**Three-phase stepper motor, 110 mm (NEMA 42) frame**

**Who needs it and why**
- Builders of routers, mills and packaging machines turn feed screws directly and want firm holding without feedback.
- We have our own presses, casting, moulding and winding lines. We want a motor that they can build in series and that the machine builder can wire on site.

**Performance**
- Full step 1.2°; holding torque 16 N m at 6.4 A r.m.s. a lead
- Light traverses at up to 1,000 rpm
- Shaft load 220 N across, 20 mm from the mounting face, and 60 N along it without end play
- Bearing life 20,000 h at 1,000 rpm

**Must fit**
- Flange 110 mm square; four 9 mm holes on a 93.3 mm square; pilot 85 h8, 4 mm high
- Shaft 19 h7, 40 mm long, with a 6 x 6 x 30 key to DIN 6885
- Chopper drive on 220 V AC with a 325 V DC bus
- Customer's four-core cable, up to 10 mm across, landed with ordinary tools

**Size and mass**
- At most 205 mm behind the mounting face
- Body within the 110 mm square; the cable fitting may stand out 15 mm
- At most 10 kg, hung from the flange

**Environment and safety**
- Air up to 40 °C, with dust, chips and coolant splashes at the rear; the machine covers the shaft end
- Case below 100 °C while holding at full current, on a machine frame that takes away 1.5 W/K
- Insulation test to IEC 60034-1; protective earth on all exposed metal

**Volume and cost**
- 6,000 a year
- Factory cost of 120 euros or less

The designer's answer:

**What 1.2° and 16 N m ask for**

Three phases give six full steps per rotor tooth, so 1.2° needs 360 / (6 x 1.2) = 50 rotor teeth. The 110 mm square caps the diameter. A cast sleeve round the stator would keep coolant out well, but even a 4 mm wall would leave only 3 mm of the 7 mm of iron behind the slots. I let the stack be the housing, painted, between two end bells.

The bore is 68 mm. With 81 mm of toothed rotor iron, 16 N m is 470 N at the gap over 173 cm², or 27 kPa of shear. That is a lot, so the air gap must be small: 0.15 mm a side, with a 67.7 mm rotor.

The rotor could be one magnet between two long cores. A 62 x 25.2 mm ring has 2,520 mm² of face, while two 40.5 mm cores would each have 50 x 1.6 x 40.5 = 3,240 mm² of tooth face to feed. Three modules with 13.5 mm cores bring that to 1,080 mm² per magnet, so I take three, parted by 4 mm aluminium spacers. A fourth would add 34 mm and about 2.4 kg, and break both the length and the mass limit.

Twelve stator poles stand 30° apart, which is 4 1/6 rotor pitches. Poles with four and three teeth in turn add half a pitch, so neighbours lie 240 electrical degrees apart and every third pole belongs to one phase.

**Copper and heat**

Each pole has 56 turns of 0.8 mm wire, about 13.8 m and 0.475 ohm; four in series make 1.9 ohms. In star a coil would carry the full 6.4 A and the motor would lose 3 x 6.4² x 1.9 = 233 W. The same current density would take 1.05 mm wire, which is stiff to needle-wind. In delta a coil carries 3.7 A, and the loss is 78 W cold and about 100 W warm. The machine frame takes 1.5 W/K and the motor's own sides about 0.5, so the case settles near 40 + 100 / 2 = 90 °C.

PET channels line the slots and stand 3 mm out of the poles as cuffs. A T-shaped PET wedge closes each slot and parts its two phases. Glass-filled nylon insulators cover the pole ends, and the coils are wound over them. Joining 24 coil ends by hand would be slow and easy to get wrong. Each end goes round a square pin instead, and a ring board makes the series and delta links. The cost aim decides this.

**Keeping 0.15 mm open**

The gap depends on a chain of fits. Four plain rings at each end of the stack form a 103 mm step, ground in one holding with the bore. Each bell has a 102.97 mm spigot, turned in the same chucking as its bearing seat. The rotor is ground between the shaft's centres. With every limit at its worst, and magnet pull and shaft load added, I estimate 0.13 mm of the 0.15 used. This is the tightest point of the design. The step, bore and rotor have no limits in the model yet; the sum must be redone with them.

The shaft is 303 stainless. Ordinary steel would short the magnets from core to core. It is 25.04 mm through the rotor on a 127.6 mm bearing span. A side pull of 700 N, my estimate for an off-centre rotor, bends it by F L³ / 48 E I = 0.008 mm. At the output keyway, a core of 15.5 mm carries 16 N m at 22 MPa in shear, and the 220 N adds 7 MPa in bending. With a notch factor of 3 that is √(22² + 3 x 66²) = 116 MPa, against about 140 MPa for 303 in fatigue.

A 6204 stands in front and a 6203 behind. The side load puts 220 x 157.6 / 127.6 = 272 N on the front one, and the magnet pull may add 343 N. With up to 116 N of spring force and 60 N of thrust along the shaft, the equivalent load is about 0.56 x 615 + 2 x 176 = 700 N. Against a 12.7 kN rating, that is about 6,000 million turns, or 100,000 h at 1,000 rpm. Both have C3 clearance, because the stainless journals are tight in them and grow more than their rings.

The front bearing is located by its seat floor and a circlip. The rear one floats on a wave spring that pushes the rotor forward with 100 N. At 16 N/mm it still gives 84 N with the stack 1 mm long, which is more than the 60 N thrust, so a level shaft has no end play.

**Sheets, castings and what the presses want**

A year takes 1.18 million toothed stator sheets and 0.97 million rotor sheets, so progressive dies are plain. Half-sheared pegs interlock the sheets. On the stator they lie on two sides only, so a sheet a quarter turn off doesn't nest. One rotor stamping serves both polarities: its key tab lies a quarter pitch off a tooth, and turning it over shifts the teeth half a pitch. The rotor sheet can't come out of the stator's bore, since both edges need grinding stock, so it has its own strip.

Milling the front bell from plate would start from nearly 1 kg of aluminium each. At 6,000 a year and this cost, both bells and the cap are A380 die castings, machined only at fits, faces and holes. Corner flutes 18 mm deep give room for the M8 mounting screws behind 8 mm ears.

Four M6 x 130 screws run from sunk heads in the front bell into 11 mm of thread in the rear one. At 56 mm from the axis, 16 N m is 284 N. Clamped at 5 kN each with a friction of 0.15, the joints hold about 3 kN.

**Getting the cable in**

The customer's cable passes an M16 gland and lands on a four-way barrier block under the cap. Leads soldered to the winding would have to be threaded through the rear bell. Instead a socket on the ring board stands up through a window in the bell, and three short leads plug into it. The fourth way goes to an earth screw on bare metal of the bell. The rivets and bare spigots earth the stack, the tie screws the front bell, and its own screws the cap. The gland boss ends 47 mm from the axis, so that the gland's tip stays at 67 mm.

**Putting it together**

The stack is riveted, bonded and ground, then lined, wound, wedged and varnished, and the board is soldered on. The rear bell follows with spring and shim. The rotor, built with blank magnets and carrying both bearings and the front bell, slides in from the front. The tie screws close the motor, and one pulse magnetises all three rings, which point the same way. Block, leads and cap follow, then key and label. In service the cap comes off with three screws. Bearings are a factory job, because the rotor is then a strong magnet.

**Check against the brief**

- Step 1.2°: met, 300 steps a turn.
- 16 N m at 6.4 A: to be tested. I estimate 16.6 to 17.3 N m, a thin margin.
- 1,000 rpm: to be tested. With an estimated 20 mH between leads, the bus drives only 2 to 3 A at 833 Hz, so little torque is left.
- Shaft loads: met with the motor level; 84 N of spring force against 60 N, and 116 MPa at the keyway against 140. Shaft up, the rotor's weight of about 27 N makes it 87 N against 95 N with the stack 0.3 mm long, too close to be sure; that needs a stronger spring.
- Bearing life: met on rolling fatigue at about 100,000 h; grease life at 90 °C is to be tested.
- Flange, pilot, shaft and key: met; 9 mm holes on 93.3 mm, pilot 84.98 x 4 mm, shaft 18.99 x 40 mm, key 6 x 6 x 30.
- Length: met, 182 mm. Body: met, 110 mm square. Cable fitting: met, at most 12 mm past the frame.
- Mass: met, 8.8 kg by summing the pieces, before varnish and paint.
- Drive: the winding is laid out for the 325 V bus; to be tested with it.
- Cable: met, up to 10 mm, on screw terminals.
- Case temperature in 40 °C air: to be tested, about 90 °C estimated at standstill. Iron loss of up to 30 W at speed would bring it to about 105 °C if full current were kept up, so the data sheet must limit it there. On a light bracket the drive must halve the current at rest.
- Insulation test and earth path: to be tested.
- Splashes: to be tested. The cap has a gasket, but the stack joints rely on close fits and paint, and the shaft on bearing shields. The four tie threads are open at the rear, outside the cap. The joints need sealant and the threads plugs.
- Volume: not shown. Dies and moulds suit 6,000 a year, but the hours on each line have to be worked out.
- Cost: not costed, and to be priced against the 120 euros before release. Die castings, one rotor stamping and the ring board serve it.

Two more weak spots remain. There is no thermal switch, and on a bracket that takes away almost no heat, full current would drive the case towards 40 + 100 / 0.5 = 240 °C. That stays open: a switch needs two more cores in the cable, which the buyer has yet to be asked about. Without it the data sheet has to call for the 1.5 W/K frame or, on an axis that seldom moves, for half the current, which at standstill loses 25 W and keeps the case near 40 + 25 / 0.5 = 90 °C even there. Steady running at speed needs the frame, since 30 W of iron loss would add 30 / 0.5 = 60 °C on such a bracket. There is also no brake, and without current only a small detent torque holds the screw, so a vertical axis needs a brake of its own.

design.py (build123d, millimetres) builds the pieces and their assembly, and ends with product, the parts list, where each made piece names the folder of its shop programs. Its other words: bodies: what moves as one, the first standing still; joins: how the copies of a body hold; joints: a tree, each at 0 in the pose drawn; flexible: thin and springy; cables: drawn only; order: each copy with the way it comes from, and how far; show: about six seconds of the product at work; stands: false if it is held, hung or bolted down; mounted: what a wall, door or bench holds; in_place: wound, tied or threaded where it sits; yearly: how many are made in a year; spec: the ratings, loads, sizes and flows of such a product; drives: what moves each axis; tools: tool points with their payload; tolerances: datums, sizes and fits that matter, by piece. Part 1 of 2:

FILE: design.py
"""NEMA 42 three-phase hybrid stepper motor: 1.2 degrees a step, 16 N m at 6.4 A, 182 long with its cap."""

from itertools import pairwise
from math import cos, degrees, radians, sin, sqrt, tan

from build123d import *


# Motor coordinates: z runs from the mounting face to the cap, y is up.
# A bell's own z runs outward from the face that lies on the stator.

# Frame
FRAME = 110
FLUTE_DEPTH, FLUTE_R, FRAME_EDGE_R = 18, 9.5, 3
FRONT_L, STACK_L, REAR_L, CAP_L = 24, 102, 26, 30
REAR_AT = FRONT_L + STACK_L
CAP_AT = REAR_AT + REAR_L
TIE_ALONG, TIE_OUT = 28.5, 48.5
TIE_D = 6
TIE_L, TIE_HOLE_D, TIE_SINK_D, TIE_SINK_DEPTH = 130, 6.6, 10.5, 7  # from the front, with sunk heads
AXIS_HEIGHT = 61.5
PITCH = {3: 0.5, 4: 0.7, 6: 1}  # ISO metric coarse threads; tie, cap and block screws carry a locking patch

# Metric flange of the NEMA 42 frame, not its inch pattern: four holes on a 132 circle, pilot 85 h8
MOUNT_PITCH, MOUNT_HOLE_D = 93.3, 9
EAR_T, EAR_R, EAR_BOSS_D, EAR_BOSS_H = 8, 8.3, 15.6, 1.5
PILOT_D, PILOT_H = 84.98, 4
PILOT_RECESS_D, PILOT_RECESS_DEPTH = 77, 3

# Die castings
DRAFT, CORE_DRAFT = 1, 2.5
STOCK = 0.5
CAST_R, SMALL_R, LEAD_IN = 1.5, 0.8, 0.4

# Inside of both bells
STEP_D, SPIGOT_D, SPIGOT_H = 103, 102.97, 1.8
ROOM_D, FRONT_ROOM_DEPTH, REAR_ROOM_DEPTH = 100.4, 21, 22
FRONT_HUB_AT, REAR_HUB_AT, HUB_WALL, SEAT_BOTTOM = 3, 5, 3.5, 21
SEAT_PLAY, SEAT_LAND, SEAT_RELIEF = 0.01, 3.5, 1.5  # H7 seats
SEAT_H7 = (0, 0.025)  # limits on the bearing's outside
SHAFT_HOLE_D = 25  # the sleeve that presses the front bearing onto the shaft passes it
RIBS, RIB_TURN, RIB_T, RIB_AT = 6, 15, 2.2, 15
POCKET_D, POCKET_ALONG = 8, 29.5

# Back of the rear bell
REAR_EDGE_R = 1.5
CAP_SEAT_D, CAP_SEAT_H = 92, 1.5
CAP_SEAT_BORE = 85
BOSS_D, BOSS_AT = 9, 18

# Cap; its own x points along the gland
CAP_TURN = -60
CAP_D, CAP_DRAFT, CAP_EDGE_R = 86, 1.5, 1.2
CAP_LIP_D, CAP_LIP_T = 91, 2.5
CAP_SPIGOT_D, CAP_BORE, CAP_ROOF = 84.9, 81.6, 2.5
CAP_SCREW_CIRCLE, CAP_SCREW_COUNT, CAP_SCREW_TURN = 75, 3, -30
CAP_SCREW_D, CAP_SCREW_L, CAP_HOLE_D = 4, 30, 4.5
CAP_SINK_D, CAP_SINK_DEPTH = 8.2, 7
SEAL_RING_D, SEAL_RING_BORE, SEAL_RING_T = 7.9, 4.2, 1  # under each screw's head
CAP_POST_D = 9
GLAND_BOSS_W, GLAND_FACE, GLAND_AT = 30, 47, 12.6
GASKET_T, GASKET_SQUEEZE = 1, 0.2
GASKET_BORE = 84  # stretched over the spigot, so that it stays on the cap
CAP_LIP_AT = CAP_SEAT_H + GASKET_T - GASKET_SQUEEZE
LABEL_L, LABEL_W, LABEL_T, LABEL_R = 42, 20, 0.1, 1.5

GLAND_D, GLAND_PITCH, GLAND_THREAD_L, GLAND_BORE = 16, 1.5, 8, 10.8
GLAND_FLANGE_D, GLAND_FLANGE_T, GLAND_AF, GLAND_HEX_T = 20.5, 1.5, 19, 3
GLAND_NECK_L, GLAND_NUT_AT, GLAND_CORE_D = 8, 6, 14
SEAL_AT = GLAND_FLANGE_T + GLAND_HEX_T + GLAND_NECK_L
NUT_D, NUT_L, NUT_DOME_R, NUT_COLLAR_D, NUT_COLLAR_T = 19, 14, 4, 22, 2
NUT_RIBS, NUT_RIB_D, NUT_RIB_L, NUT_GRIPS, NUT_GRIP_D = 36, 0.9, 10, 6, 1.8
SEAL_D, SEAL_BORE, SEAL_L = 14, 10, 5.5
PLUG_D = 10.6

# Stator sheets
# They are stamped with stock in the bore and the steps, which are ground in one holding once the stack is riveted and bonded.
# The stack is made up to its length under the press, with a sheet more or less, and holds it within 0.3.
SHEET_T, END_SHEETS = 0.5, 4
POLES, POLE_W = 12, 9.5
POLE_PITCH = 360 / POLES
POLE_AT, POLE_L = FRONT_L + END_SHEETS * SHEET_T, STACK_L - 2 * END_SHEETS * SHEET_T
STATOR_SHEETS = round(POLE_L / SHEET_T)
BORE_D, SHOE_BACK, SLOT_BOTTOM, SLOT_R = 68, 37, 48, 1
SLOT_MIDDLE = (SHOE_BACK + SLOT_BOTTOM) / 2
TOOTH_W, GROOVE_DEPTH = 1.6, 1.4
RIVET_D, RIVET_HOLE_D, RIVET_HEAD_D, RIVET_HEAD_H = 3, 3.1, 5.25, 1.8  # their heads lie in the bells' pockets
POLE_TEETH = ((4, 6.9), (3, 7.2))  # teeth and their pitch in degrees, pole by pole in turn
LOCK_D, LOCK_H, LOCK_HOLE_D = 2.5, 0.25, 2.7  # half-sheared interlocks: each sheet's pegs sit in the next one's pits
LOCK_ALONG, LOCK_OUT, ROTOR_LOCK_R = 21, 51.5, 28

# Insulation, class F: from the wire to bare iron it is 3.3 over a liner's cuff and 3.6 under a wedge
# The varnish is trickled into the winding and baked before the board goes on, with the steps, end faces and pins masked;
# the bore is then honed clean, so that no film narrows the air gap or the spigots' fit
LINER_T, LINER_LIP, CUFF_L, CUFF_PLAY = 0.35, 8.5, 3, 0.1
LINER_L = POLE_L + 2 * CUFF_L
WEDGE_T = 0.5
INSULATOR_T, FENCE_H, GUARD_H, GUARD_W, SADDLE_R = 1.3, 12, 9, 16, 1
SADDLE_H, FENCE_DRAFT = CUFF_L + SADDLE_R, 0.75
PEG_W, PEG_H, PEG_ANGLES = 4, 5, (30, 120, 240)  # unevenly spaced, so that the board goes on one way only
POST_D, PIN_OUT, PIN_SIDE = 3.2, 35.8, 4
PIN_W, PIN_D, PIN_L, PIN_HOLE_D, PIN_DEPTH = 1, 1.35, 9.5, 1.25, 3.5  # square pins: only their corners cut into the round holes

# Coils: wound straight onto the liners, with room for the needle between two; four make a phase of 1.9 ohms
COIL_TURNS, WIRE_D, COIL_OHMS, NEEDLE_GAP = 56, 0.8, 0.475, 2
COIL_IN, COIL_OUT = SHOE_BACK + LINER_T + WEDGE_T, SLOT_BOTTOM - LINER_T
WRAP_TURNS, WRAP_AT = 3, GUARD_H + 0.2

# Ring board
BOARD_D, BOARD_BORE, BOARD_T = 98, 53, 1.6
BOARD_AT = POLE_AT + POLE_L + FENCE_H
PAD_HOLE_D, NOTCH_PLAY, NOTCH_R = 1.6, 0.1, 0.5

# Keyed plug and socket of the three leads; the socket stands up through a window in the rear bell
SOCKET_R, SOCKET_ANGLE, SOCKET_PITCH = 30.5, 105, 6.35
SOCKET_W, SOCKET_L, SOCKET_H, SOCKET_PIN_D, SOCKET_PIN_L = 7.5, 21, 19, 1.2, 3.5
SOCKET_WAYS = [k * SOCKET_PITCH for k in (-1, 0, 1)]
SILO_D, SILO_L, SILO_PLAY, LEAD_PLUG_H = 5, 12, 0.1, 5
LATCH_W, LATCH_T, RIDGE_H, RIDGE_OUT = 4, 0.9, 1.5, 0.6
WINDOW_W, WINDOW_L, WINDOW_R = 9.6, 24, 2.5

# Rotor: three like modules, each a north core, a magnet and a south core
# The sheets are stamped with stock on their teeth, and the bonded rotor is ground between the shaft's centres.
AIR_GAP, ROTOR_TEETH = 0.15, 50
ROTOR_D, ROTOR_PITCH = BORE_D - 2 * AIR_GAP, 360 / ROTOR_TEETH
MODULES, CORE_SHEETS = 3, 27
CORE_L = CORE_SHEETS * SHEET_T
ROTOR_BORE, TAB_W, TAB_PLAY = 25.1, 4, 0.1
MAGNET_D, MAGNET_BORE, MAGNET_T = 62, 25.2, 3
SPACER_D, SPACER_T = 48, 4  # they part the modules' unlike poles; the first one bridges the shaft's relief
MODULE_PITCH = 2 * CORE_L + MAGNET_T + SPACER_T
ROTOR_AT = POLE_AT - SPACER_T
RING_D, RING_BORE, RING_T = 38, 25, 6

# Shielded bearings 6204 and 6203: bore, outside, width, inner ring's outside
# Both have C3 clearance, since the stainless journals are tight in them and grow more than their rings.
FRONT_BEARING, REAR_BEARING = (20, 47, 14, 28.6), (17, 40, 12, 24.4)
BALL_D, BALL_PLAY, RACE_DEPTH, SHIELD_GAP, SHIELD_SUNK = 7, 0.02, 1, 0.1, 0.3
FRONT_BEARING_AT = FRONT_L - SEAT_BOTTOM

# A DIN 472 circlip locates the front bearing and takes a push on the shaft after 0.1
CLIP_GROOVE_D, CLIP_GROOVE_W, CLIP_T = 49.5, 1.85, 1.75
CLIP_BACK, CLIP_TIP, CLIP_LUG, CLIP_EYE_D, CLIP_GAP = 4.4, 2.2, 6.4, 2.5, 10
CLIP_GROOVE_AT = SEAT_BOTTOM - FRONT_BEARING[2] - CLIP_GROOVE_W

# The rear bearing floats on a soft spring of 16 N a mm: 84 to 116 N with the stack 1 long or short
WAVE_D, WAVE_BORE, WAVE_T, WAVES, WAVE_TURNS = 39.4, 32.6, 0.4, 3.5, 3
WAVE_FREE, WAVE_FITTED, WAVE_PRESS, WAVE_GAP = 9.1, 2.9, 0.2, 0.02
SHIM_D, SHIM_BORE, SHIM_T = 39.8, 33, 0.5
WAVE_AT = REAR_AT + SEAT_BOTTOM - WAVE_FITTED
REAR_BEARING_AT = WAVE_AT - SHIM_T - REAR_BEARING[2]

# Shaft: 19 h7 end with a DIN 6885 keyway in P9, k6 journals
SHAFT_D, SHAFT_OUT = 18.99, 40
JOURNAL_GRIP, COLLAR_D, ROTOR_SEAT_D, SHOULDER_D = 0.01, 28, 25.04, 21.5
FRONT_K6, REAR_K6 = (0.002, 0.015), (0.001, 0.012)  # limits on the bearings' bores
COLLAR_AT, SEAT_END = FRONT_BEARING_AT + FRONT_BEARING[2], POLE_AT + POLE_L + RING_T
SHAFT_END = REAR_BEARING_AT + REAR_BEARING[2]
RELIEF_W, RELIEF_DEPTH, CENTRE_D = 1.6, 0.25, 4
KEY_W, KEY_L, KEY_AT, KEYWAY_W, KEYWAY_DEPTH = 6, 30, 2 - SHAFT_OUT, 5.97, 3.5
TAB_WAY_W, TAB_WAY_FLOOR = 3.98, 10.9  # P9: the sheets' tabs go in tight, so the teeth of all six cores keep their places

# Terminals, in the cap's coordinates
BLOCK_X, BLOCK_W, BLOCK_L, BLOCK_T, BLOCK_PITCH, BLOCK_WAYS = 3, 22, 63, 8, 11, 4
BARRIER_T, BARRIER_H, LINK_W, LINK_L, LINK_T, LINK_AT, ROW_PITCH = 1.8, 14, 7.6, 18, 3.2, 5.3, 10
BLOCK_SCREW_D, BLOCK_SCREW_L, BLOCK_HOLE_D, TERMINAL_SCREW_L = 3, 16, 3.4, 5
BLOCK_MOUNTS = [(BLOCK_X, side * (BLOCK_WAYS + 1) * BLOCK_PITCH / 2) for side in (-1, 1)]
WAYS = [(k - (BLOCK_WAYS - 1) / 2) * BLOCK_PITCH for k in range(BLOCK_WAYS)]
LUG_T, BARREL_D, BARREL_BORE, BARREL_L, LEAD_D = 0.8, 3.2, 1.6, 5, 2
LUG_L, EYE_D = {3: 11, 4: 12}, {3: 3.2, 4: 4.3}  # by the screw's diameter, like the next line
WASHER_T, WASHER_TEETH = {3: 0.4, 4: 0.5}, {3: 6, 4: 8}
EARTH_AT, EARTH_TURN, EARTH_SCREW_D, EARTH_SCREW_L = (-13, 27), 190, 4, 8
LEAD_BEND_R = 3 * LEAD_D

UP = (Align.CENTER, Align.CENTER, Align.MIN)


def polar(r, angle):
    return r * cos(radians(angle)), r * sin(radians(angle))


def turned(point, angle):
    return tuple(Vector(point).rotate(Axis.Z, angle))[:2]


def lean(height, angle=CORE_DRAFT):
    """How far a drafted wall moves over its height."""
    return height * tan(radians(angle))


def pinwheel(along, out):
    return [turned((along, out), 90 * k) for k in range(4)]


REAR_TIES, FRONT_TIES = pinwheel(-TIE_ALONG, TIE_OUT), pinwheel(TIE_ALONG, TIE_OUT)
MOUNTS, RIVETS = pinwheel(MOUNT_PITCH / 2, MOUNT_PITCH / 2), pinwheel(POCKET_ALONG, TIE_OUT)
CAP_SCREWS = [polar(CAP_SCREW_CIRCLE / 2, CAP_SCREW_TURN + k * 360 / CAP_SCREW_COUNT) for k in range(CAP_SCREW_COUNT)]
BELL_M4 = [turned(spot, CAP_TURN) for spot in (*CAP_SCREWS, EARTH_AT)]
BELL_M3 = [turned(spot, CAP_TURN) for spot in BLOCK_MOUNTS]
STATOR_LOCKS = [(x, y) for x in (-LOCK_ALONG, LOCK_ALONG) for y in (-LOCK_OUT, LOCK_OUT)]
LOCK_HOLES = pinwheel(-LOCK_ALONG, LOCK_OUT) + pinwheel(LOCK_ALONG, LOCK_OUT)
ROTOR_LOCKS = pinwheel(*polar(ROTOR_LOCK_R, 45))
PINS = [turned((PIN_OUT, side * PIN_SIDE), k * POLE_PITCH) for k in range(POLES) for side in (-1, 1)]
SOCKET_PINS = [turned((SOCKET_R, y), SOCKET_ANGLE) for y in SOCKET_WAYS]


def figure(corners, plane=Plane.XZ):
    """A closed sketch through corners (u, v) or (u, v, radius)."""
    with BuildSketch(plane) as sketch:
        with BuildLine():
            Polyline([corner[:2] for corner in corners], close=True)
        make_face()
        for u, v, radius in (corner for corner in corners if len(corner) == 3):
            fillet(sketch.vertices().sort_by_distance((u, v, 0))[0], radius)
    return sketch.sketch


def frame_outline(z=0):
    """The square with fluted corners that the stator and both bells share."""
    with BuildSketch(Plane.XY.offset(z)) as sketch:
        Rectangle(FRAME, FRAME)
        with GridLocations(FRAME, FRAME, 2, 2):
            RectangleRounded(2 * FLUTE_DEPTH, 2 * FLUTE_DEPTH, FLUTE_R, mode=Mode.SUBTRACT)
        fillet([v for v in sketch.vertices() if max(abs(v.X), abs(v.Y)) > FRAME / 2 - FRAME_EDGE_R], FRAME_EDGE_R)
    return sketch.sketch


def core_pin(d, start, end, blind=False):
    """A tapered pin of the die: d across at z = start, narrower at z = end, where a blind one is rounded."""
    tip = (d / 2 - lean(abs(end - start)), end)
    with BuildPart() as pin:
        revolve(figure([(0, start), (d / 2, start), (*tip, SMALL_R) if blind else tip, (0, end)]), Axis.Z)
    return pin.part


def core_holes(spots, *pins):
    with Locations(*spots):
        add(pins, mode=Mode.SUBTRACT)


# Bells

def bell_room(depth, bearing, hub_at, bosses=()):
    """A bell's hollow as cast: round the end turns, between the ribs, and inside the hub."""
    wall, seat = ROOM_D / 2, bearing[1] / 2
    mouth, hub_end, bottom = -SPIGOT_H - STOCK, hub_at - STOCK, SEAT_BOTTOM - STOCK
    hub, bore, land = seat + HUB_WALL, seat - STOCK / 2, seat - SEAT_LAND
    with BuildPart() as room:
        revolve(figure([(0, mouth), (wall, mouth), (wall - lean(depth - mouth), depth), (hub + lean(depth - hub_end), depth),
                        (hub, hub_end), (bore, hub_end), (bore - lean(bottom - hub_end), bottom, SMALL_R), (land, bottom),
                        (land - SEAT_RELIEF, SEAT_BOTTOM + SEAT_RELIEF, CAST_R), (0, SEAT_BOTTOM + SEAT_RELIEF)]), Axis.Z)
        with BuildSketch(Plane.XY.offset(depth)):
            with PolarLocations((seat + wall) / 2 + STOCK, RIBS, RIB_TURN):
                Rectangle(wall - seat, RIB_T + 2 * lean(depth - RIB_AT))
        extrude(amount=RIB_AT - depth, taper=CORE_DRAFT, mode=Mode.SUBTRACT)
        fillet([e for e in room.edges(Select.NEW) if RIB_AT + STOCK < (e @ 0.5).Z < depth - STOCK], CAST_R)
        floor = room.edges().filter_by_position(Axis.Z, depth - 0.01, depth + 0.01)
        fillet([e for e in floor if Vector((e @ 0.5).X, (e @ 0.5).Y).length > hub], SMALL_R)
        if bosses:
            top = BOSS_D / 2 - lean(depth - BOSS_AT, 2 * CORE_DRAFT)
            boss = revolve(figure([(0, BOSS_AT), (top, BOSS_AT), (BOSS_D / 2, depth, CAST_R), (BOSS_D, depth + STOCK), (0, depth + STOCK)]),
                           Axis.Z, mode=Mode.PRIVATE)
            with Locations(*bosses):
                add(boss, mode=Mode.SUBTRACT)
    return room.part


def spigot_stock():
    outside = SPIGOT_D / 2 + STOCK
    return [(0, 0), (outside + lean(SPIGOT_H + STOCK), 0), (outside, -SPIGOT_H - STOCK), (0, -SPIGOT_H - STOCK)]


SPIGOT_CUT = [(SPIGOT_D / 2 - LEAD_IN, -SPIGOT_H), (SPIGOT_D / 2, LEAD_IN - SPIGOT_H), (SPIGOT_D / 2, 0), (FRAME, 0)]
PILOT_CUT = [(PILOT_D / 2 - LEAD_IN, FRONT_L + PILOT_H), (PILOT_D / 2, FRONT_L + PILOT_H - LEAD_IN),
             (PILOT_D / 2, FRONT_L), (FRAME, FRONT_L)]
CAP_SEAT_CUT = [(CAP_SEAT_BORE / 2 + LEAD_IN, REAR_L + CAP_SEAT_H), (CAP_SEAT_BORE / 2, REAR_L + CAP_SEAT_H - LEAD_IN),
                (CAP_SEAT_BORE / 2, REAR_L), (0, REAR_L)]


def seat_cut(bearing, hub_at):
    seat = (bearing[1] + SEAT_PLAY) / 2
    return [(seat + LEAD_IN, hub_at), (seat, hub_at + LEAD_IN), (seat, SEAT_BOTTOM), (0, SEAT_BOTTOM)]


def stator_side_cut(bearing, hub_at):
    """What the lathe takes from a bell in one chucking: stator face, spigot and bearing seat."""
    clear, between = -2 * SPIGOT_H, bearing[1] / 2 + 2 * HUB_WALL
    return [(0, clear), (FRAME, clear), *SPIGOT_CUT[::-1], (between, -SPIGOT_H), (between, hub_at), *seat_cut(bearing, hub_at)]


def front_casting():
    ear, face, pilot = FRONT_L - EAR_T, FRONT_L + STOCK, FRONT_L + PILOT_H + STOCK
    recess, sink = FRONT_L + PILOT_H - PILOT_RECESS_DEPTH, FRONT_L - TIE_SINK_DEPTH + STOCK
    with BuildPart() as part:
        with BuildSketch(Plane.XY.offset(ear)):
            RectangleRounded(FRAME, FRAME, EAR_R)
        extrude(amount=face - ear, taper=DRAFT)
        extrude(frame_outline(ear), amount=-ear - STOCK, taper=DRAFT)
        boss = revolve(figure([(0, ear), (EAR_BOSS_D / 2, ear), (EAR_BOSS_D / 2 - STOCK, ear - EAR_BOSS_H, SMALL_R),
                               (0, ear - EAR_BOSS_H)]), Axis.Z, mode=Mode.PRIVATE)
        with Locations(*MOUNTS):
            add(boss)
        revolve(figure(spigot_stock()), Axis.Z)
        revolve(figure([(0, FRONT_L), (ROOM_D / 2, FRONT_L), (ROOM_D / 2, face),
                        (PILOT_D / 2 + STOCK + lean(PILOT_H), face, SMALL_R), (PILOT_D / 2 + STOCK, pilot),
                        (PILOT_RECESS_D / 2, pilot), (PILOT_RECESS_D / 2 - STOCK, recess, CAST_R), (0, recess)]), Axis.Z)
        add(bell_room(FRONT_ROOM_DEPTH, FRONT_BEARING, FRONT_HUB_AT), mode=Mode.SUBTRACT)
        core_holes(MOUNTS, core_pin(MOUNT_HOLE_D - STOCK, face, ear - EAR_BOSS_H))
        core_holes(FRONT_TIES, core_pin(TIE_SINK_D - STOCK, face, sink, blind=True), core_pin(TIE_HOLE_D - STOCK, -STOCK, sink))
        core_holes(pinwheel(-POCKET_ALONG, TIE_OUT), core_pin(POCKET_D, -STOCK, FRONT_ROOM_DEPTH, blind=True))
    return part.part


def make_front_bell():
    with BuildPart() as part:
        add(front_casting())
        revolve(figure(stator_side_cut(FRONT_BEARING, FRONT_HUB_AT)), Axis.Z, mode=Mode.SUBTRACT)
        with Locations((0, 0, CLIP_GROOVE_AT)):
            Cylinder(CLIP_GROOVE_D / 2, CLIP_GROOVE_W, align=UP, mode=Mode.SUBTRACT)
        clear = FRONT_L + 2 * PILOT_H
        revolve(figure([(0, clear), (0, FRONT_L + PILOT_H), *PILOT_CUT, (FRAME, clear)]), Axis.Z, mode=Mode.SUBTRACT)
        with Locations((0, 0, FRONT_L)):
            Hole(SHAFT_HOLE_D / 2)
            with Locations(*MOUNTS):
                Hole(MOUNT_HOLE_D / 2)
            with Locations(*FRONT_TIES):
                CounterBoreHole(TIE_HOLE_D / 2, TIE_SINK_D / 2, TIE_SINK_DEPTH)
    return part.part


def socket_window():
    """Cored from inside, so that its draft leads the socket in."""
    height = REAR_L + STOCK - REAR_ROOM_DEPTH
    spread = lean(height, 2 * CORE_DRAFT)
    with BuildPart() as core:
        with BuildSketch(Plane.XY.offset(REAR_ROOM_DEPTH)):
            with PolarLocations(SOCKET_R, 1, SOCKET_ANGLE):
                RectangleRounded(WINDOW_W + 2 * spread, WINDOW_L + 2 * spread, WINDOW_R + spread)
        extrude(amount=height, taper=2 * CORE_DRAFT)
    return core.part


def rear_casting():
    ring, middle = REAR_L + CAP_SEAT_H + STOCK, REAR_L / 2
    with BuildPart() as part:
        extrude(frame_outline(-STOCK), amount=REAR_L + STOCK, taper=DRAFT)
        fillet(part.faces().sort_by(Axis.Z)[-1].edges(), REAR_EDGE_R)
        revolve(figure(spigot_stock()), Axis.Z)
        revolve(figure([(0, middle), (ROOM_D / 2, middle), (ROOM_D / 2, REAR_L), (CAP_SEAT_D / 2, REAR_L, SMALL_R),
                        (CAP_SEAT_D / 2 - lean(ring - REAR_L, 2 * CORE_DRAFT), ring), (CAP_SEAT_BORE / 2 - STOCK, ring),
                        (CAP_SEAT_BORE / 2 - 2 * STOCK, REAR_L + STOCK, SMALL_R), (0, REAR_L + STOCK)]), Axis.Z)
        add(bell_room(REAR_ROOM_DEPTH, REAR_BEARING, REAR_HUB_AT, BELL_M4 + BELL_M3), mode=Mode.SUBTRACT)
        core_holes(REAR_TIES, core_pin(TIE_D - 3 * STOCK, -STOCK, middle), core_pin(TIE_D - 3 * STOCK, REAR_L, middle))
        core_holes(RIVETS, core_pin(POCKET_D, -STOCK, REAR_ROOM_DEPTH, blind=True))
        add(socket_window(), mode=Mode.SUBTRACT)
    return part.part


def make_rear_bell():
    with BuildPart() as part:
        add(rear_casting())
        revolve(figure(stator_side_cut(REAR_BEARING, REAR_HUB_AT)), Axis.Z, mode=Mode.SUBTRACT)
        top = REAR_L + CAP_SEAT_H
        clear = top + CAP_SEAT_H
        revolve(figure([(0, clear), (CAP_SEAT_D, clear), (CAP_SEAT_D, top), *CAP_SEAT_CUT]), Axis.Z, mode=Mode.SUBTRACT)
        with Locations((0, 0, REAR_L)):
            with Locations(*REAR_TIES):
                CounterSinkHole(TIE_D / 2, TIE_D / 2 + LEAD_IN, counter_sink_angle=90)
            for spots, d in ((BELL_M4, CAP_SCREW_D), (BELL_M3, BLOCK_SCREW_D)):
                with Locations(*spots):
                    CounterSinkHole(d / 2, d / 2 + LEAD_IN, REAR_L - BOSS_AT, counter_sink_angle=90)
    return part.part


# Cap

CAP_RIM_CUT = [(CAP_SPIGOT_D / 2 - LEAD_IN, 0), (CAP_SPIGOT_D / 2, LEAD_IN), (CAP_SPIGOT_D / 2, CAP_LIP_AT), (CAP_LIP_D, CAP_LIP_AT)]


def cap_casting():
    parting, lip, roof = CAP_LIP_AT - STOCK, CAP_LIP_AT + CAP_LIP_T, CAP_L - CAP_ROOF
    spigot, sink = CAP_SPIGOT_D / 2 + STOCK, CAP_L - CAP_SINK_DEPTH + STOCK
    with BuildPart() as part:
        revolve(figure([(0, parting), (CAP_D / 2 + lean(CAP_L - parting, CAP_DRAFT), parting), (CAP_D / 2, CAP_L), (0, CAP_L)]), Axis.Z)
        with BuildSketch(Plane.XY.offset(parting)):
            spread = lean(CAP_L - parting, DRAFT)
            Rectangle(GLAND_FACE + STOCK + spread, GLAND_BOSS_W + 2 * spread, align=(Align.MIN, Align.CENTER))
        extrude(amount=CAP_L - parting, taper=DRAFT)
        fillet([e for e in part.edges() if lip < (e @ 0.5).Z < roof and 0 < (e @ 0.5).X < CAP_D / 2], CAST_R)
        fillet([e for e in part.faces().sort_by(Axis.Z)[-1].edges() if (e @ 0.5).X < GLAND_FACE], CAP_EDGE_R)
        revolve(figure([(0, -STOCK), (spigot, -STOCK), (spigot + lean(CAP_LIP_AT), parting - STOCK / 2, SMALL_R),
                        (CAP_LIP_D / 2, parting), (CAP_LIP_D / 2 - lean(lip - parting), lip, SMALL_R), (0, lip)]), Axis.Z)
        fillet(part.edges().sort_by_distance((-CAP_D / 2, 0, lip))[0], SMALL_R)
        with BuildPart(mode=Mode.SUBTRACT) as room:
            with BuildSketch(Plane.XY.offset(-STOCK)):
                Circle(CAP_BORE / 2)
                with PolarLocations(CAP_BORE / 2, CAP_SCREW_COUNT, CAP_SCREW_TURN):
                    SlotCenterToCenter(CAP_BORE - CAP_SCREW_CIRCLE, CAP_POST_D, mode=Mode.SUBTRACT)
            extrude(amount=roof + STOCK, taper=CORE_DRAFT)
            fillet(room.edges().filter_by(lambda e: e.geom_type not in (GeomType.LINE, GeomType.CIRCLE)), CAST_R)
            fillet(room.faces().sort_by(Axis.Z)[-1].edges(), SMALL_R)
        core_holes(CAP_SCREWS, core_pin(CAP_HOLE_D - STOCK, -STOCK, sink / 2), core_pin(CAP_HOLE_D - STOCK, sink, sink / 2),
                   core_pin(CAP_SINK_D - STOCK, CAP_L, sink, blind=True))
        with BuildSketch(Plane.YZ.offset(GLAND_FACE + 2 * STOCK)):
            with Locations((0, GLAND_AT)):
                Circle(GLAND_CORE_D / 2)
        extrude(amount=-GLAND_BOSS_W / 2, taper=2 * CORE_DRAFT, mode=Mode.SUBTRACT)
    return part.part


def make_cap():
    with BuildPart() as part:
        add(cap_casting())
        revolve(figure([(0, -CAP_ROOF), (0, 0), *CAP_RIM_CUT, (CAP_LIP_D, -CAP_ROOF)]), Axis.Z, mode=Mode.SUBTRACT)
        split(bisect_by=Plane.YZ.offset(GLAND_FACE), keep=Keep.BOTTOM)
        with Locations((0, 0, CAP_L)):
            with Locations(*CAP_SCREWS):
                CounterBoreHole(CAP_HOLE_D / 2, CAP_SINK_D / 2, CAP_SINK_DEPTH)
        with Locations(Plane.YZ.offset(GLAND_FACE)):
            with Locations((0, GLAND_AT)):
                CounterSinkHole(GLAND_D / 2, GLAND_D / 2 + LEAD_IN, GLAND_BOSS_W / 2, counter_sink_angle=90)
    return part.part


def ring(outside, bore, thickness):
    with BuildPart() as part:
        with BuildSketch():
            Circle(outside / 2)
            Circle(bore / 2, mode=Mode.SUBTRACT)
        extrude(amount=thickness)
    return part.part


def make_gasket():
    return ring(CAP_LIP_D, GASKET_BORE, GASKET_T)


def make_label():
    with BuildPart() as part:
        with BuildSketch():
            RectangleRounded(LABEL_W, LABEL_L, LABEL_R)
        extrude(amount=LABEL_T)
    return part.part


# Stator

def both_sides(half):
    """Corners (x, y) of half an outline, followed by their mirror images about x."""
    return [*half, *((x, -y) for x, y in reversed(half) if y)]


def under_shoe(x, y):
    """A point in the coordinates of a pole, as seen from the slot beside it."""
    return turned((x, y), -POLE_PITCH / 2)


def shoes_meet(x):
    return x / cos(radians(POLE_PITCH / 2)), 0


def slot(inset=0):
    """A winding slot that lies along x."""
    near, side = SHOE_BACK + inset, POLE_W / 2 + inset
    with BuildSketch() as sketch:
        Polygon(*both_sides([shoes_meet(near), under_shoe(near, side), under_shoe(FRAME / 2, side)]), align=None)
        Circle(SLOT_BOTTOM - inset, mode=Mode.INTERSECT)
        fillet([v for v in sketch.vertices() if abs(v.Y) > SLOT_R], SLOT_R - inset)
    return sketch.sketch


def toothed_bore(stock=0):
    """The bore with the grooves between the poles' teeth and the gaps between their shoes."""
    tooth = degrees(TOOTH_W / (BORE_D / 2))
    shoes = [((teeth - 1) * pitch + tooth) / 2 for teeth, pitch in POLE_TEETH]
    with BuildSketch() as sketch:
        Circle(BORE_D / 2 - stock)
        for first, (teeth, pitch) in enumerate(POLE_TEETH):
            width = radians(pitch) * BORE_D / 2 - TOOTH_W
            for k in range(teeth - 1):
                with PolarLocations(BORE_D / 2 + GROOVE_DEPTH - width / 2, POLES // 2, first * POLE_PITCH + (k - (teeth - 2) / 2) * pitch):
                    Circle(width / 2)
            edges = shoes[first], POLE_PITCH - shoes[1 - first]
            with PolarLocations(0, POLES // 2, first * POLE_PITCH):
                Polygon(polar(BORE_D / 3, edges[0]), polar(SLOT_MIDDLE, edges[0]),
                        polar(SLOT_MIDDLE, edges[1]), polar(BORE_D / 3, edges[1]), align=None)
    return sketch.sketch


def interlocks(spots):
    """Half shears: a pit in the underside of a sheet and a peg above it."""
    with Locations(*spots):
        Cylinder(LOCK_D / 2, LOCK_H, align=UP, mode=Mode.SUBTRACT)
        with Locations((0, 0, SHEET_T)):
            Cylinder(LOCK_D / 2, LOCK_H, align=UP)


def make_stator_lamination():
    """Its interlocks lie on two sides only, so a sheet that is a quarter turn off, with its teeth wrong, doesn't nest."""
    with BuildPart() as part:
        with BuildSketch():
            add(frame_outline())
            with Locations(*REAR_TIES):
                Circle(TIE_HOLE_D / 2, mode=Mode.SUBTRACT)
            with Locations(*RIVETS):
                Circle(RIVET_HOLE_D / 2, mode=Mode.SUBTRACT)
            window = slot()
            with PolarLocations(0, POLES, POLE_PITCH / 2):
                add(window, mode=Mode.SUBTRACT)
            add(toothed_bore(), mode=Mode.SUBTRACT)
        extrude(amount=SHEET_T)
        interlocks(STATOR_LOCKS)
    return part.part


def make_end_lamination():
    """Four at each end of the stack make the step that centres a bell; they take the last pegs at any quarter turn."""
    with BuildPart() as part:
        with BuildSketch():
            add(frame_outline())
            for spots, d in ((REAR_TIES, TIE_HOLE_D), (RIVETS, RIVET_HOLE_D), (LOCK_HOLES, LOCK_HOLE_D)):
                with Locations(*spots):
                    Circle(d / 2, mode=Mode.SUBTRACT)
            Circle(STEP_D / 2, mode=Mode.SUBTRACT)
        extrude(amount=SHEET_T)
    return part.part


def make_slot_liner():
    """It stands out of both ends of the poles as a cuff, and its lips reach past the shoes."""
    with BuildPart() as part:
        with BuildSketch():
            add(slot())
            add(slot(LINER_T), mode=Mode.SUBTRACT)
            Polygon(*both_sides([under_shoe(BORE_D / 2, LINER_LIP), under_shoe(SLOT_MIDDLE, LINER_LIP)]), align=None, mode=Mode.SUBTRACT)
        extrude(amount=LINER_L)
    return part.part


def make_slot_wedge():
    """Its head lies on both lips of the liner and shuts the slot; its web parts the two phases in it."""
    lip, edge = SHOE_BACK + LINER_T, POLE_W / 2 + SLOT_R
    root = shoes_meet(COIL_IN)[0] - lean(WEDGE_T / 2, POLE_PITCH / 2)
    with BuildPart() as part:
        with BuildSketch():
            Polygon(*both_sides([shoes_meet(lip), under_shoe(lip, edge), under_shoe(COIL_IN, edge),
                                 (root, -WEDGE_T / 2), (COIL_OUT - CUFF_PLAY, -WEDGE_T / 2)]), align=None)
        extrude(amount=LINER_L)
    return part.part


def saddle_pockets():
    with BuildPart() as pockets:
        with BuildSketch():
            with PolarLocations(SLOT_MIDDLE, POLES):
                RectangleRounded(SLOT_BOTTOM - SHOE_BACK - INSULATOR_T, POLE_W - 2 * (CUFF_PLAY + INSULATOR_T), SMALL_R)
        extrude(amount=SADDLE_H - INSULATOR_T, taper=DRAFT)
    return pockets.part


def make_end_insulator():
    """It slips over the liners' cuffs: a saddle on each pole, a guard with two pin posts, and a fence that carries the board."""
    guard, fence, half = SHOE_BACK - CUFF_PLAY, SLOT_BOTTOM + CUFF_PLAY, POLE_W / 2 - CUFF_PLAY
    inside, outside = fence + lean(FENCE_H, FENCE_DRAFT), fence + INSULATOR_T - lean(FENCE_H, FENCE_DRAFT)
    top = FENCE_H + PEG_H
    with BuildPart() as part:
        revolve(figure([(fence, 0), (fence + INSULATOR_T, 0), (outside, FENCE_H), (inside, FENCE_H)]), Axis.Z)
        crest = half - lean(SADDLE_H, DRAFT)
        section = figure([(-half, 0), (half, 0), (crest, SADDLE_H, SADDLE_R), (-crest, SADDLE_H, SADDLE_R)],
                         Plane.YZ.offset(guard - INSULATOR_T / 2))
        saddle = extrude(section, amount=fence - guard + INSULATOR_T, dir=(1, 0, 0), mode=Mode.PRIVATE)
        with PolarLocations(0, POLES):
            add(saddle)
        add(saddle_pockets(), mode=Mode.SUBTRACT)
        with BuildSketch():
            with PolarLocations(guard - INSULATOR_T / 2, POLES):
                Rectangle(INSULATOR_T, GUARD_W)
            with Locations(*PINS):
                Circle(POST_D / 2)
        extrude(amount=GUARD_H, taper=FENCE_DRAFT)
        with Locations(*[(*spot, GUARD_H) for spot in PINS]):
            Hole(PIN_HOLE_D / 2, PIN_DEPTH)
        with BuildPart(mode=Mode.PRIVATE) as peg:
            slope = lean(PEG_H, DRAFT)
            blade = figure([(inside, FENCE_H), (outside, FENCE_H), (outside - slope, top), (inside + slope, top)])
            revolve(blade.rotate(Axis.Z, -POLE_PITCH / 2), Axis.Z, POLE_PITCH)
            flank = [(PEG_W / 2, FENCE_H), (PEG_W / 2 - slope, FENCE_H + BOARD_T), (PEG_W / 4, top)]
            extrude(figure([*flank, *((-y, z) for y, z in reversed(flank))], Plane.YZ), amount=FRAME, dir=(1, 0, 0), mode=Mode.INTERSECT)
        with Locations(*[Rot(0, 0, angle) for angle in PEG_ANGLES]):
            add(peg.part)
    return part.part


def make_coil():
    """The winding on the pole that lies along x, with each end wrapped round a pin."""
    side, gap, end = POLE_W / 2 + LINER_T, NEEDLE_GAP / 2, POLE_L / 2
    section = [(COIL_IN, side, WIRE_D / 2), (sqrt(COIL_OUT ** 2 - side ** 2), side, WIRE_D),
               turned((sqrt(COIL_OUT ** 2 - gap ** 2), -gap), POLE_PITCH / 2),
               (COIL_IN, lean(COIL_IN, POLE_PITCH / 2) - gap / cos(radians(POLE_PITCH / 2)))]
    with BuildPart() as part:
        with BuildSketch(Plane.YZ.offset(COIL_IN), mode=Mode.PRIVATE) as window:
            RectangleRounded(2 * side, POLE_L + 2 * SADDLE_H, SADDLE_R)
        sweep(figure(section, Plane.XY), window.sketch.wire())
        with Locations(*[(PIN_OUT, y, end + WRAP_AT) for y in (-PIN_SIDE, PIN_SIDE)]):
            add(ring(PIN_D + 2 * WIRE_D, PIN_D, WRAP_TURNS * WIRE_D))
        for y in (-PIN_SIDE, PIN_SIDE):
            start, bend = (PIN_OUT + (PIN_D + WIRE_D) / 2, y, end + WRAP_AT + WIRE_D), COIL_IN + 2 * WIRE_D
            with BuildLine():
                FilletPolyline(start, (bend, *start[1:]), (bend, y, end + SADDLE_H + WIRE_D), radius=WIRE_D)
            with BuildSketch(Plane(start, z_dir=(1, 0, 0))):
                Circle(WIRE_D / 2)
            sweep()
    return part.part


def make_ring_board():
    """Notched for the insulator's pegs, which meet it before the pins do."""
    with BuildPart() as part:
        with BuildSketch():
            Circle(BOARD_D / 2)
            Circle(BOARD_BORE / 2, mode=Mode.SUBTRACT)
            for angle in PEG_ANGLES:
                with PolarLocations(SLOT_BOTTOM - 3 * NOTCH_PLAY, 1, angle):
                    RectangleRounded(PEG_W, PEG_W + 2 * NOTCH_PLAY, NOTCH_R, align=(Align.MIN, Align.CENTER), mode=Mode.SUBTRACT)
            with Locations(*PINS, *SOCKET_PINS):
                Circle(PAD_HOLE_D / 2, mode=Mode.SUBTRACT)
        extrude(amount=BOARD_T)
    return part.part


# Rotor

# Diameter, start and end of each step of the shaft, and the shoulders that have a grinding relief
FRONT_JOURNAL_D, REAR_JOURNAL_D = FRONT_BEARING[0] + JOURNAL_GRIP, REAR_BEARING[0] + JOURNAL_GRIP
SHAFT_STEPS = [(SHAFT_D, -SHAFT_OUT, 0), (FRONT_JOURNAL_D, 0, COLLAR_AT), (COLLAR_D, COLLAR_AT, ROTOR_AT),
               (ROTOR_SEAT_D, ROTOR_AT, SEAT_END), (SHOULDER_D, SEAT_END, REAR_BEARING_AT), (REAR_JOURNAL_D, REAR_BEARING_AT, SHAFT_END)]
RELIEFS = [(SHAFT_D, -RELIEF_W), (FRONT_JOURNAL_D, COLLAR_AT - RELIEF_W), (ROTOR_SEAT_D, ROTOR_AT), (REAR_JOURNAL_D, REAR_BEARING_AT)]
SHAFT_LEAD_INS = [(SHAFT_D, -SHAFT_OUT), (FRONT_JOURNAL_D, 0), (ROTOR_SEAT_D, SEAT_END), (REAR_JOURNAL_D, SHAFT_END)]
# Floor, width and the centres of both ends of each keyway
KEYWAY_FLOOR = SHAFT_D / 2 - KEYWAY_DEPTH
KEYWAY = (KEYWAY_FLOOR, KEYWAY_W, KEY_AT + KEY_W / 2, KEY_AT + KEY_L - KEY_W / 2)
TAB_WAY = (TAB_WAY_FLOOR, TAB_WAY_W, POLE_AT, SEAT_END)


def make_shaft():
    with BuildPart() as part:
        for d, start, end in SHAFT_STEPS:
            with Locations((0, 0, start)):
                Cylinder(d / 2, end - start, align=UP)
        for d, start in RELIEFS:
            with BuildSketch(Plane.XY.offset(start)):
                Circle(COLLAR_D / 2)
                Circle(d / 2 - RELIEF_DEPTH, mode=Mode.SUBTRACT)
            extrude(amount=RELIEF_W, mode=Mode.SUBTRACT)
        for d, z in SHAFT_LEAD_INS:
            chamfer(part.edges().filter_by(GeomType.CIRCLE).sort_by(lambda e: abs(e.radius - d / 2) + abs(e.arc_center.Z - z))[0], LEAD_IN)
        for z, way in ((-SHAFT_OUT, 1), (SHAFT_END, -1)):
            revolve(figure([(0, z), (CENTRE_D / 2, z), (0, z + way * CENTRE_D / 2 / tan(radians(30)))]), Axis.Z, mode=Mode.SUBTRACT)
        for floor, width, start, end in (KEYWAY, TAB_WAY):
            with BuildSketch(Plane.ZX.offset(floor)):
                with Locations(((start + end) / 2, 0)):
                    SlotCenterToCenter(end - start, width)
            extrude(amount=KEY_W, mode=Mode.SUBTRACT)
    return part.part


def rotor_outline(stock=0):
    """The tab lies a quarter pitch off a tooth, so a core that is turned over stands half a pitch further round."""
    width = radians(ROTOR_PITCH) * ROTOR_D / 2 - TOOTH_W
    with BuildSketch() as sketch:
        Circle(ROTOR_D / 2 + stock)
        with PolarLocations(ROTOR_D / 2 - GROOVE_DEPTH + width / 2, ROTOR_TEETH, 90 + ROTOR_PITCH / 4):
            Circle(width / 2, mode=Mode.SUBTRACT)
        Circle(ROTOR_BORE / 2, mode=Mode.SUBTRACT)
        with Locations((0, TAB_WAY_FLOOR + TAB_PLAY)):
            Rectangle(TAB_W, TAB_W, align=(Align.CENTER, Align.MIN))
    return sketch.sketch


def make_rotor_lamination():
    """A core's pegs point away from its magnet and stand clear of the spacer; the wrong way up, it doesn't lie on the magnet."""
    with BuildPart() as part:
        extrude(rotor_outline(), amount=SHEET_T)
        interlocks(ROTOR_LOCKS)
    return part.part


def make_rotor_spacer():
    return ring(SPACER_D, MAGNET_BORE, SPACER_T)


def make_clamp_ring():
    with BuildPart() as part:
        add(ring(RING_D, RING_BORE, RING_T))
        chamfer(part.edges().filter_by(GeomType.CIRCLE), LEAD_IN)
    return part.part


# Bought parts

def make_magnet():
    return ring(MAGNET_D, MAGNET_BORE, MAGNET_T)


def make_key():
    """DIN 6885 A."""
    with BuildPart() as part:
        with BuildSketch(Plane.ZX):
            SlotOverall(KEY_L, KEY_W, align=(Align.MIN, Align.CENTER))
        extrude(amount=KEY_W)
        chamfer(part.faces().sort_by(Axis.Y)[-1].edges(), LEAD_IN)
    return part.part


def make_inner_ring(bearing):
    bore, _, width, shoulder = bearing
    with BuildPart() as part:
        add(ring(shoulder, bore, width))
        with Locations((0, 0, width / 2)):
            Torus(shoulder / 2 + BALL_D / 2 - RACE_DEPTH, BALL_D / 2, mode=Mode.SUBTRACT)
    return part.part


def make_outer_ring(bearing):
    """With both shields a little below the faces."""
    _, outside, width, shoulder = bearing
    inner, rim, sunk = shoulder / 2 + SHIELD_GAP, outside / 2 - SEAT_LAND, SHIELD_SUNK
    with BuildPart() as part:
        revolve(figure([(inner, sunk), (rim, sunk), (rim, 0), (outside / 2, 0, SMALL_R), (outside / 2, width, SMALL_R),
                        (rim, width), (rim, width - sunk), (inner, width - sunk)]), Axis.Z)
        with Locations((0, 0, width / 2)):
            Torus(shoulder / 2 + BALL_D / 2 - RACE_DEPTH, BALL_D / 2 - BALL_PLAY)
    return part.part


def make_circlip():
    """DIN 472, as it sits in its groove."""
    outside = CLIP_GROOVE_D / 2
    with BuildPart() as part:
        with BuildSketch():
            Circle(outside)
            with Locations(((CLIP_BACK - CLIP_TIP) / 2, 0)):
                Circle(outside - (CLIP_BACK + CLIP_TIP) / 2, mode=Mode.SUBTRACT)
            with Locations((outside, 0)):
                Rectangle(outside, CLIP_GAP, mode=Mode.SUBTRACT)
            eye = outside - CLIP_LUG + CLIP_EYE_D
            with Locations(*[(sqrt(eye ** 2 - y ** 2), y) for y in (-CLIP_GAP / 2 - CLIP_EYE_D, CLIP_GAP / 2 + CLIP_EYE_D)]):
                Circle(CLIP_EYE_D)
                Circle(CLIP_EYE_D / 2, mode=Mode.SUBTRACT)
        extrude(amount=CLIP_T)
    return part.part


def make_wave_spring():
    """Flat wire wound crest to crest, as fitted: it presses into the shim and the seat's floor with 100 N."""
    halves, rise = round(2 * WAVES), (WAVE_FITTED + WAVE_PRESS) / WAVE_TURNS
    last, top, swing = WAVE_TURNS * halves, WAVE_TURNS * rise - WAVE_T, (rise - WAVE_T - WAVE_GAP) / 2
    peaks = [top / 2 + rise * (k - last / 2) / halves + (swing if k % 2 else -swing) for k in range(last + 1)]
    for k in range(0, halves, 2):
        peaks[k], peaks[last - k] = 0, top
    heights = [a + (b - a) * sin(radians(angle)) ** 2 for a, b in pairwise(peaks) for angle in (0, 30, 60)] + [top]
    step = 360 * WAVE_TURNS / (len(heights) - 1)
    rims = [Edge.make_spline([Vector(*polar(d / 2, k * step), z - WAVE_PRESS / 2) for k, z in enumerate(heights)]) for d in (WAVE_BORE, WAVE_D)]
    with BuildPart() as part:
        add(Solid.extrude(Face.make_surface_from_curves(*rims), (0, 0, WAVE_T)))
    return part.part


def make_shim():
    return ring(SHIM_D, SHIM_BORE, SHIM_T)


def make_tie_screw():
    """ISO 4762 M6."""
    head_d, head_h, key, socket = 10, 6, 5, 3.3
    with BuildPart() as part:
        Cylinder(head_d / 2, head_h, align=UP)
        with Locations((0, 0, -TIE_L)):
            Cylinder(TIE_D / 2, TIE_L, align=UP)
        chamfer([part.edges().sort_by(Axis.Z)[k] for k in (0, -1)], LEAD_IN)
        with BuildSketch(Plane.XY.offset(head_h)):
            RegularPolygon(key / 2, 6, major_radius=False)
        extrude(amount=-socket, mode=Mode.SUBTRACT)
    return part.part


def make_rivet():
    """As set; it holds the stack together and ties each insulated sheet to earth."""
    with BuildPart() as part:
        with BuildSketch(Plane.XZ):
            with BuildLine():
                Polyline((RIVET_HEAD_D / 2, 0), (RIVET_D / 2, 0), (RIVET_D / 2, -STACK_L), (RIVET_HEAD_D / 2, -STACK_L))
                for face, crown in ((0, RIVET_HEAD_H), (-STACK_L, -STACK_L - RIVET_HEAD_H)):
                    TangentArc((0, crown), (RIVET_HEAD_D / 2, face), tangent=(1, 0))
                Line((0, RIVET_HEAD_H), (0, -STACK_L - RIVET_HEAD_H))
            make_face()
        revolve(axis=Axis.Z)
    return part.part


PAN_HEADS = {3: (5.6, 2.4), 4: (8, 3.1)}


def make_pan_screw(d, length):
    """ISO 7045, with a cross recess."""
    head_d, head_h = PAN_HEADS[d]
    with BuildPart() as part:
        revolve(figure([(0, -length), (d / 2 - LEAD_IN, -length), (d / 2, LEAD_IN - length), (d / 2, 0),
                        (head_d / 2, 0), (head_d / 2, head_h, head_h / 2), (0, head_h)]), Axis.Z)
        for plane in (Plane.XZ, Plane.YZ):
            wing = figure([(-d / 2, head_h), (-d / 8, head_h / 4), (d / 8, head_h / 4), (d / 2, head_h)], plane)
            extrude(wing, amount=d / 9, both=True, mode=Mode.SUBTRACT)
    return part.part


def make_sealing_ring():
    """DIN 7603 A; shuts the screw's hole, which lies inside the gasket."""
    return ring(SEAL_RING_D, SEAL_RING_BORE, SEAL_RING_T)


def make_gland_body():
    with BuildPart() as part:
        with Locations((0, 0, -GLAND_THREAD_L)):
            Cylinder(GLAND_D / 2, GLAND_THREAD_L + SEAL_AT, align=UP)
        Cylinder(GLAND_FLANGE_D / 2, GLAND_FLANGE_T, align=UP)
        with BuildSketch(Plane.XY.offset(GLAND_FLANGE_T)):
            RegularPolygon(GLAND_AF / 2, 6, major_radius=False, rotation=30)
        extrude(amount=GLAND_HEX_T)
        Hole(GLAND_BORE / 2)
    return part.part

def make_gland_nut():
    with BuildPart() as part:
        revolve(figure([(GLAND_D / 2, 0), (NUT_COLLAR_D / 2, 0, LEAD_IN), (NUT_COLLAR_D / 2, NUT_COLLAR_T, LEAD_IN),
                        (NUT_D / 2, NUT_COLLAR_T), (NUT_D / 2, NUT_L, NUT_DOME_R), (GLAND_BORE / 2, NUT_L),
                        (GLAND_BORE / 2, NUT_L - NUT_COLLAR_T), (GLAND_D / 2, NUT_L - NUT_COLLAR_T, SMALL_R)]), Axis.Z)
        with BuildSketch(Plane.XY.offset(NUT_COLLAR_T)):
            with PolarLocations(NUT_D / 2, NUT_RIBS, 180 / NUT_GRIPS):
                Circle(NUT_RIB_D / 2)
            with PolarLocations(NUT_D / 2, NUT_GRIPS, 180 / NUT_GRIPS):
                Circle(NUT_GRIP_D / 2)
        extrude(amount=NUT_RIB_L - NUT_COLLAR_T)
    return part.part


def make_gland_seal():
    return ring(SEAL_D, SEAL_BORE, SEAL_L)


def make_gland_plug():
    """Shuts the gland until the machine's cable is fitted."""
    with BuildPart() as part:
        Cylinder(PLUG_D / 2, SEAL_L + NUT_COLLAR_T, align=UP)
        chamfer(part.edges().filter_by(GeomType.CIRCLE), LEAD_IN)
    return part.part


def make_coil_pin():
    with BuildPart() as part:
        Cylinder(PIN_D / 2, PIN_L, align=UP)
        chamfer(part.edges().filter_by(GeomType.CIRCLE), LEAD_IN)
        Box(PIN_W, PIN_W, PIN_L, align=UP, mode=Mode.INTERSECT)
    return part.part


def silos(z, play=0):
    """The three contacts' sleeves; the first is square, which keys the plug."""
    with BuildSketch(Plane.XY.offset(z)) as sketch:
        with Locations((0, SOCKET_WAYS[0])):
            RectangleRounded(SILO_D + 2 * play, SILO_D + 2 * play, SMALL_R)
        with Locations(*[(0, y) for y in SOCKET_WAYS[1:]]):
            Circle(SILO_D / 2 + play)
    return sketch.sketch


def make_lead_socket():
    """It stands on the board on three solder pins, and has a ridge at each end for the plug's latches."""
    end = SOCKET_L / 2
    with BuildPart() as part:
        with BuildSketch():
            RectangleRounded(SOCKET_W, SOCKET_L, SMALL_R)
        extrude(amount=SOCKET_H)
        extrude(silos(SOCKET_H, SILO_PLAY), amount=-SILO_L - STOCK, mode=Mode.SUBTRACT)
        ridge = extrude(figure([(end, SOCKET_H), (end, SOCKET_H - RIDGE_H), (end + RIDGE_OUT, SOCKET_H - RIDGE_H)], Plane.YZ),
                        amount=LATCH_W / 2, both=True, mode=Mode.PRIVATE)
        with PolarLocations(0, 2):
            add(ridge)
        with Locations(*[(0, y, -SOCKET_PIN_L) for y in SOCKET_WAYS]):
            Cylinder(SOCKET_PIN_D / 2, SOCKET_PIN_L, align=UP)
    return part.part


def make_lead_plug():
    """Its shoulder lies on the socket at z = 0; the leads are crimped into it from above."""
    end, arm, root = SOCKET_L / 2, SOCKET_L / 2 + RIDGE_OUT + SILO_PLAY, LEAD_PLUG_H - LATCH_T
    with BuildPart() as part:
        with BuildSketch():
            RectangleRounded(SOCKET_W, SOCKET_L, SMALL_R)
        extrude(amount=LEAD_PLUG_H)
        extrude(silos(0), amount=-SILO_L)
        latch = figure([(end, LEAD_PLUG_H), (end, root), (arm, root), (arm, -RIDGE_H), (end + SILO_PLAY, -RIDGE_H),
                        (arm, -2 * RIDGE_H), (arm + LATCH_T, -2 * RIDGE_H), (arm + LATCH_T, LEAD_PLUG_H)], Plane.YZ)
        latch = extrude(latch, amount=LATCH_W / 2, both=True, mode=Mode.PRIVATE)
        with PolarLocations(0, 2):
            add(latch)
        with Locations(*[(0, y, LEAD_PLUG_H) for y in SOCKET_WAYS]):
            Hole(LEAD_D / 2 + SILO_PLAY, LATCH_T)
    return part.part


def make_terminal_block():
    with BuildPart() as part:
        with BuildSketch():
            RectangleRounded(BLOCK_W, BLOCK_L, CAST_R)
        extrude(amount=BLOCK_T)
        with GridLocations(0, BLOCK_PITCH, 1, BLOCK_WAYS + 1):
            Box(BLOCK_W, BARRIER_T, BARRIER_H, align=UP)
        with Locations(*[(0, y, LINK_AT) for y in WAYS]):
            Box(LINK_L, LINK_W, LINK_T, align=UP, mode=Mode.SUBTRACT)
        with Locations((0, 0, BLOCK_T)):
            with GridLocations(0, (BLOCK_WAYS + 1) * BLOCK_PITCH, 1, 2):
                Hole(BLOCK_HOLE_D / 2)
            with GridLocations(ROW_PITCH, BLOCK_PITCH, 2, BLOCK_WAYS):
                Hole(BLOCK_HOLE_D / 2, TERMINAL_SCREW_L + STOCK)
    return part.part


def make_terminal_link():
    with BuildPart() as part:
        Box(LINK_L, LINK_W, LINK_T, align=UP)
        with GridLocations(ROW_PITCH, 0, 2, 1):
            Hole(BLOCK_SCREW_D / 2)
    return part.part


def make_lug(screw):
    """DIN 46234 ring terminal; its barrel points along x."""
    with BuildPart() as part:
        with BuildSketch():
            Circle(screw)
            Rectangle(LUG_L[screw] - BARREL_L + LUG_T, BARREL_D - LUG_T, align=(Align.MIN, Align.CENTER))
            Circle(EYE_D[screw] / 2, mode=Mode.SUBTRACT)
        extrude(amount=LUG_T)
        with BuildSketch(Plane.YZ.offset(LUG_L[screw])):
            with Locations((0, BARREL_D / 2)):
                Circle(BARREL_D / 2)
                Circle(BARREL_BORE / 2, mode=Mode.SUBTRACT)
        extrude(amount=-BARREL_L)
    return part.part


def make_lock_washer(screw):
    """DIN 6797 A, with its teeth pressed flat."""
    with BuildPart() as part:
        with BuildSketch():
            Circle(screw)
            Circle(EYE_D[screw] / 2, mode=Mode.SUBTRACT)
            with PolarLocations(screw, WASHER_TEETH[screw]):
                Rectangle(screw / 2, screw / 4, mode=Mode.SUBTRACT)
        extrude(amount=WASHER_T[screw])
    return part.part


# Places

MOTOR = Location((0, 0, AXIS_HEIGHT), (90, 0, 0))
TURNED_OVER = Rot(0, 180, 0)
CAP = MOTOR * Pos(0, 0, CAP_AT) * Rot(0, 0, CAP_TURN)
GLAND = CAP * Pos(GLAND_FACE, 0, GLAND_AT) * Rot(0, 90, 0)
SOCKET = MOTOR * Rot(0, 0, SOCKET_ANGLE) * Pos(SOCKET_R, 0, BOARD_AT + BOARD_T)
LEAD_PLUG = SOCKET * Pos(0, 0, SOCKET_H)
LINK_TOP = LINK_AT + LINK_T
SCREW_ROWS = [(-ROW_PITCH / 2, LINK_TOP + LUG_T), (ROW_PITCH / 2, LINK_TOP)]
TERMINALS = [CAP * Pos(BLOCK_X + x, y, z) for x, z in SCREW_ROWS for y in WAYS]
LUGS = [CAP * Pos(BLOCK_X - ROW_PITCH / 2, y, LINK_TOP) * Rot(0, 0, 180) for y in WAYS]
EARTH_LUG = CAP * Pos(*EARTH_AT, WASHER_T[EARTH_SCREW_D]) * Rot(0, 0, EARTH_TURN)


def at(z, x=0, y=0):
    return MOTOR * Pos(x, y, z)


def rotor_sheets():
    """In every module the north core lies in front, turned over, and the south core behind, as stamped."""
    for module in range(MODULES):
        north = POLE_AT + module * MODULE_PITCH
        south = north + CORE_L + MAGNET_T
        yield from (at(north + (k + 1) * SHEET_T) * TURNED_OVER for k in range(CORE_SHEETS))
        yield from (at(south + k * SHEET_T) for k in range(CORE_SHEETS))


if __name__ == "__main__":
    stator_sheet, end_sheet, rotor_sheet = make_stator_lamination(), make_end_lamination(), make_rotor_lamination()
    liner, wedge, insulator, pin, coil = make_slot_liner(), make_slot_wedge(), make_end_insulator(), make_coil_pin(), make_coil()
    magnet, spacer, tie_screw, link, lug = make_magnet(), make_rotor_spacer(), make_tie_screw(), make_terminal_link(), make_lug(BLOCK_SCREW_D)
    cap_screw, block_screw = make_pan_screw(CAP_SCREW_D, CAP_SCREW_L), make_pan_screw(BLOCK_SCREW_D, BLOCK_SCREW_L)
    terminal_screw, terminal_washer = make_pan_screw(BLOCK_SCREW_D, TERMINAL_SCREW_L), make_lock_washer(BLOCK_SCREW_D)
    rivet, sealing_ring = make_rivet(), make_sealing_ring()
    assembly = Compound(children=[
        at(FRONT_L) * TURNED_OVER * make_front_bell(),  # Front bell-1
        at(REAR_AT) * make_rear_bell(),  # Rear bell-1
        *[at(z + k * SHEET_T) * end_sheet for z in (FRONT_L, POLE_AT + POLE_L) for k in range(END_SHEETS)],  # End lamination
        *[at(POLE_AT + k * SHEET_T) * stator_sheet for k in range(STATOR_SHEETS)],  # Stator lamination
        *[at(REAR_AT, *spot) * rivet for spot in RIVETS],  # Rivet
        *[at(POLE_AT - CUFF_L) * Rot(0, 0, (k + 0.5) * POLE_PITCH) * liner for k in range(POLES)],  # Slot liner
        *[at(POLE_AT - CUFF_L) * Rot(0, 0, (k + 0.5) * POLE_PITCH) * wedge for k in range(POLES)],  # Slot wedge
        at(POLE_AT) * TURNED_OVER * insulator,  # End insulator-1
        at(POLE_AT + POLE_L) * insulator,  # End insulator-2
        *[at(POLE_AT + POLE_L + GUARD_H - PIN_DEPTH, *spot) * pin for spot in PINS],  # Coil pin
        *[at(POLE_AT + POLE_L / 2) * Rot(0, 0, k * POLE_PITCH) * coil for k in range(POLES)],  # Coil
        at(BOARD_AT) * make_ring_board(),  # Ring board-1
        SOCKET * make_lead_socket(),  # Lead socket-1
        LEAD_PLUG * make_lead_plug(),  # Lead plug-1
        *[at(TIE_SINK_DEPTH, *spot) * TURNED_OVER * tie_screw for spot in REAR_TIES],  # Tie screw
        MOTOR * make_shaft(),  # Shaft-1
        at(KEY_AT, 0, KEYWAY_FLOOR) * make_key(),  # Key-1
        *[place * rotor_sheet for place in rotor_sheets()],  # Rotor lamination
        *[at(POLE_AT + CORE_L + k * MODULE_PITCH) * magnet for k in range(MODULES)],  # Magnet
        *[at(ROTOR_AT + k * MODULE_PITCH) * spacer for k in range(MODULES)],  # Rotor spacer
        at(POLE_AT + POLE_L) * make_clamp_ring(),  # Clamp ring-1
        at(FRONT_BEARING_AT) * make_inner_ring(FRONT_BEARING),  # Front inner ring-1
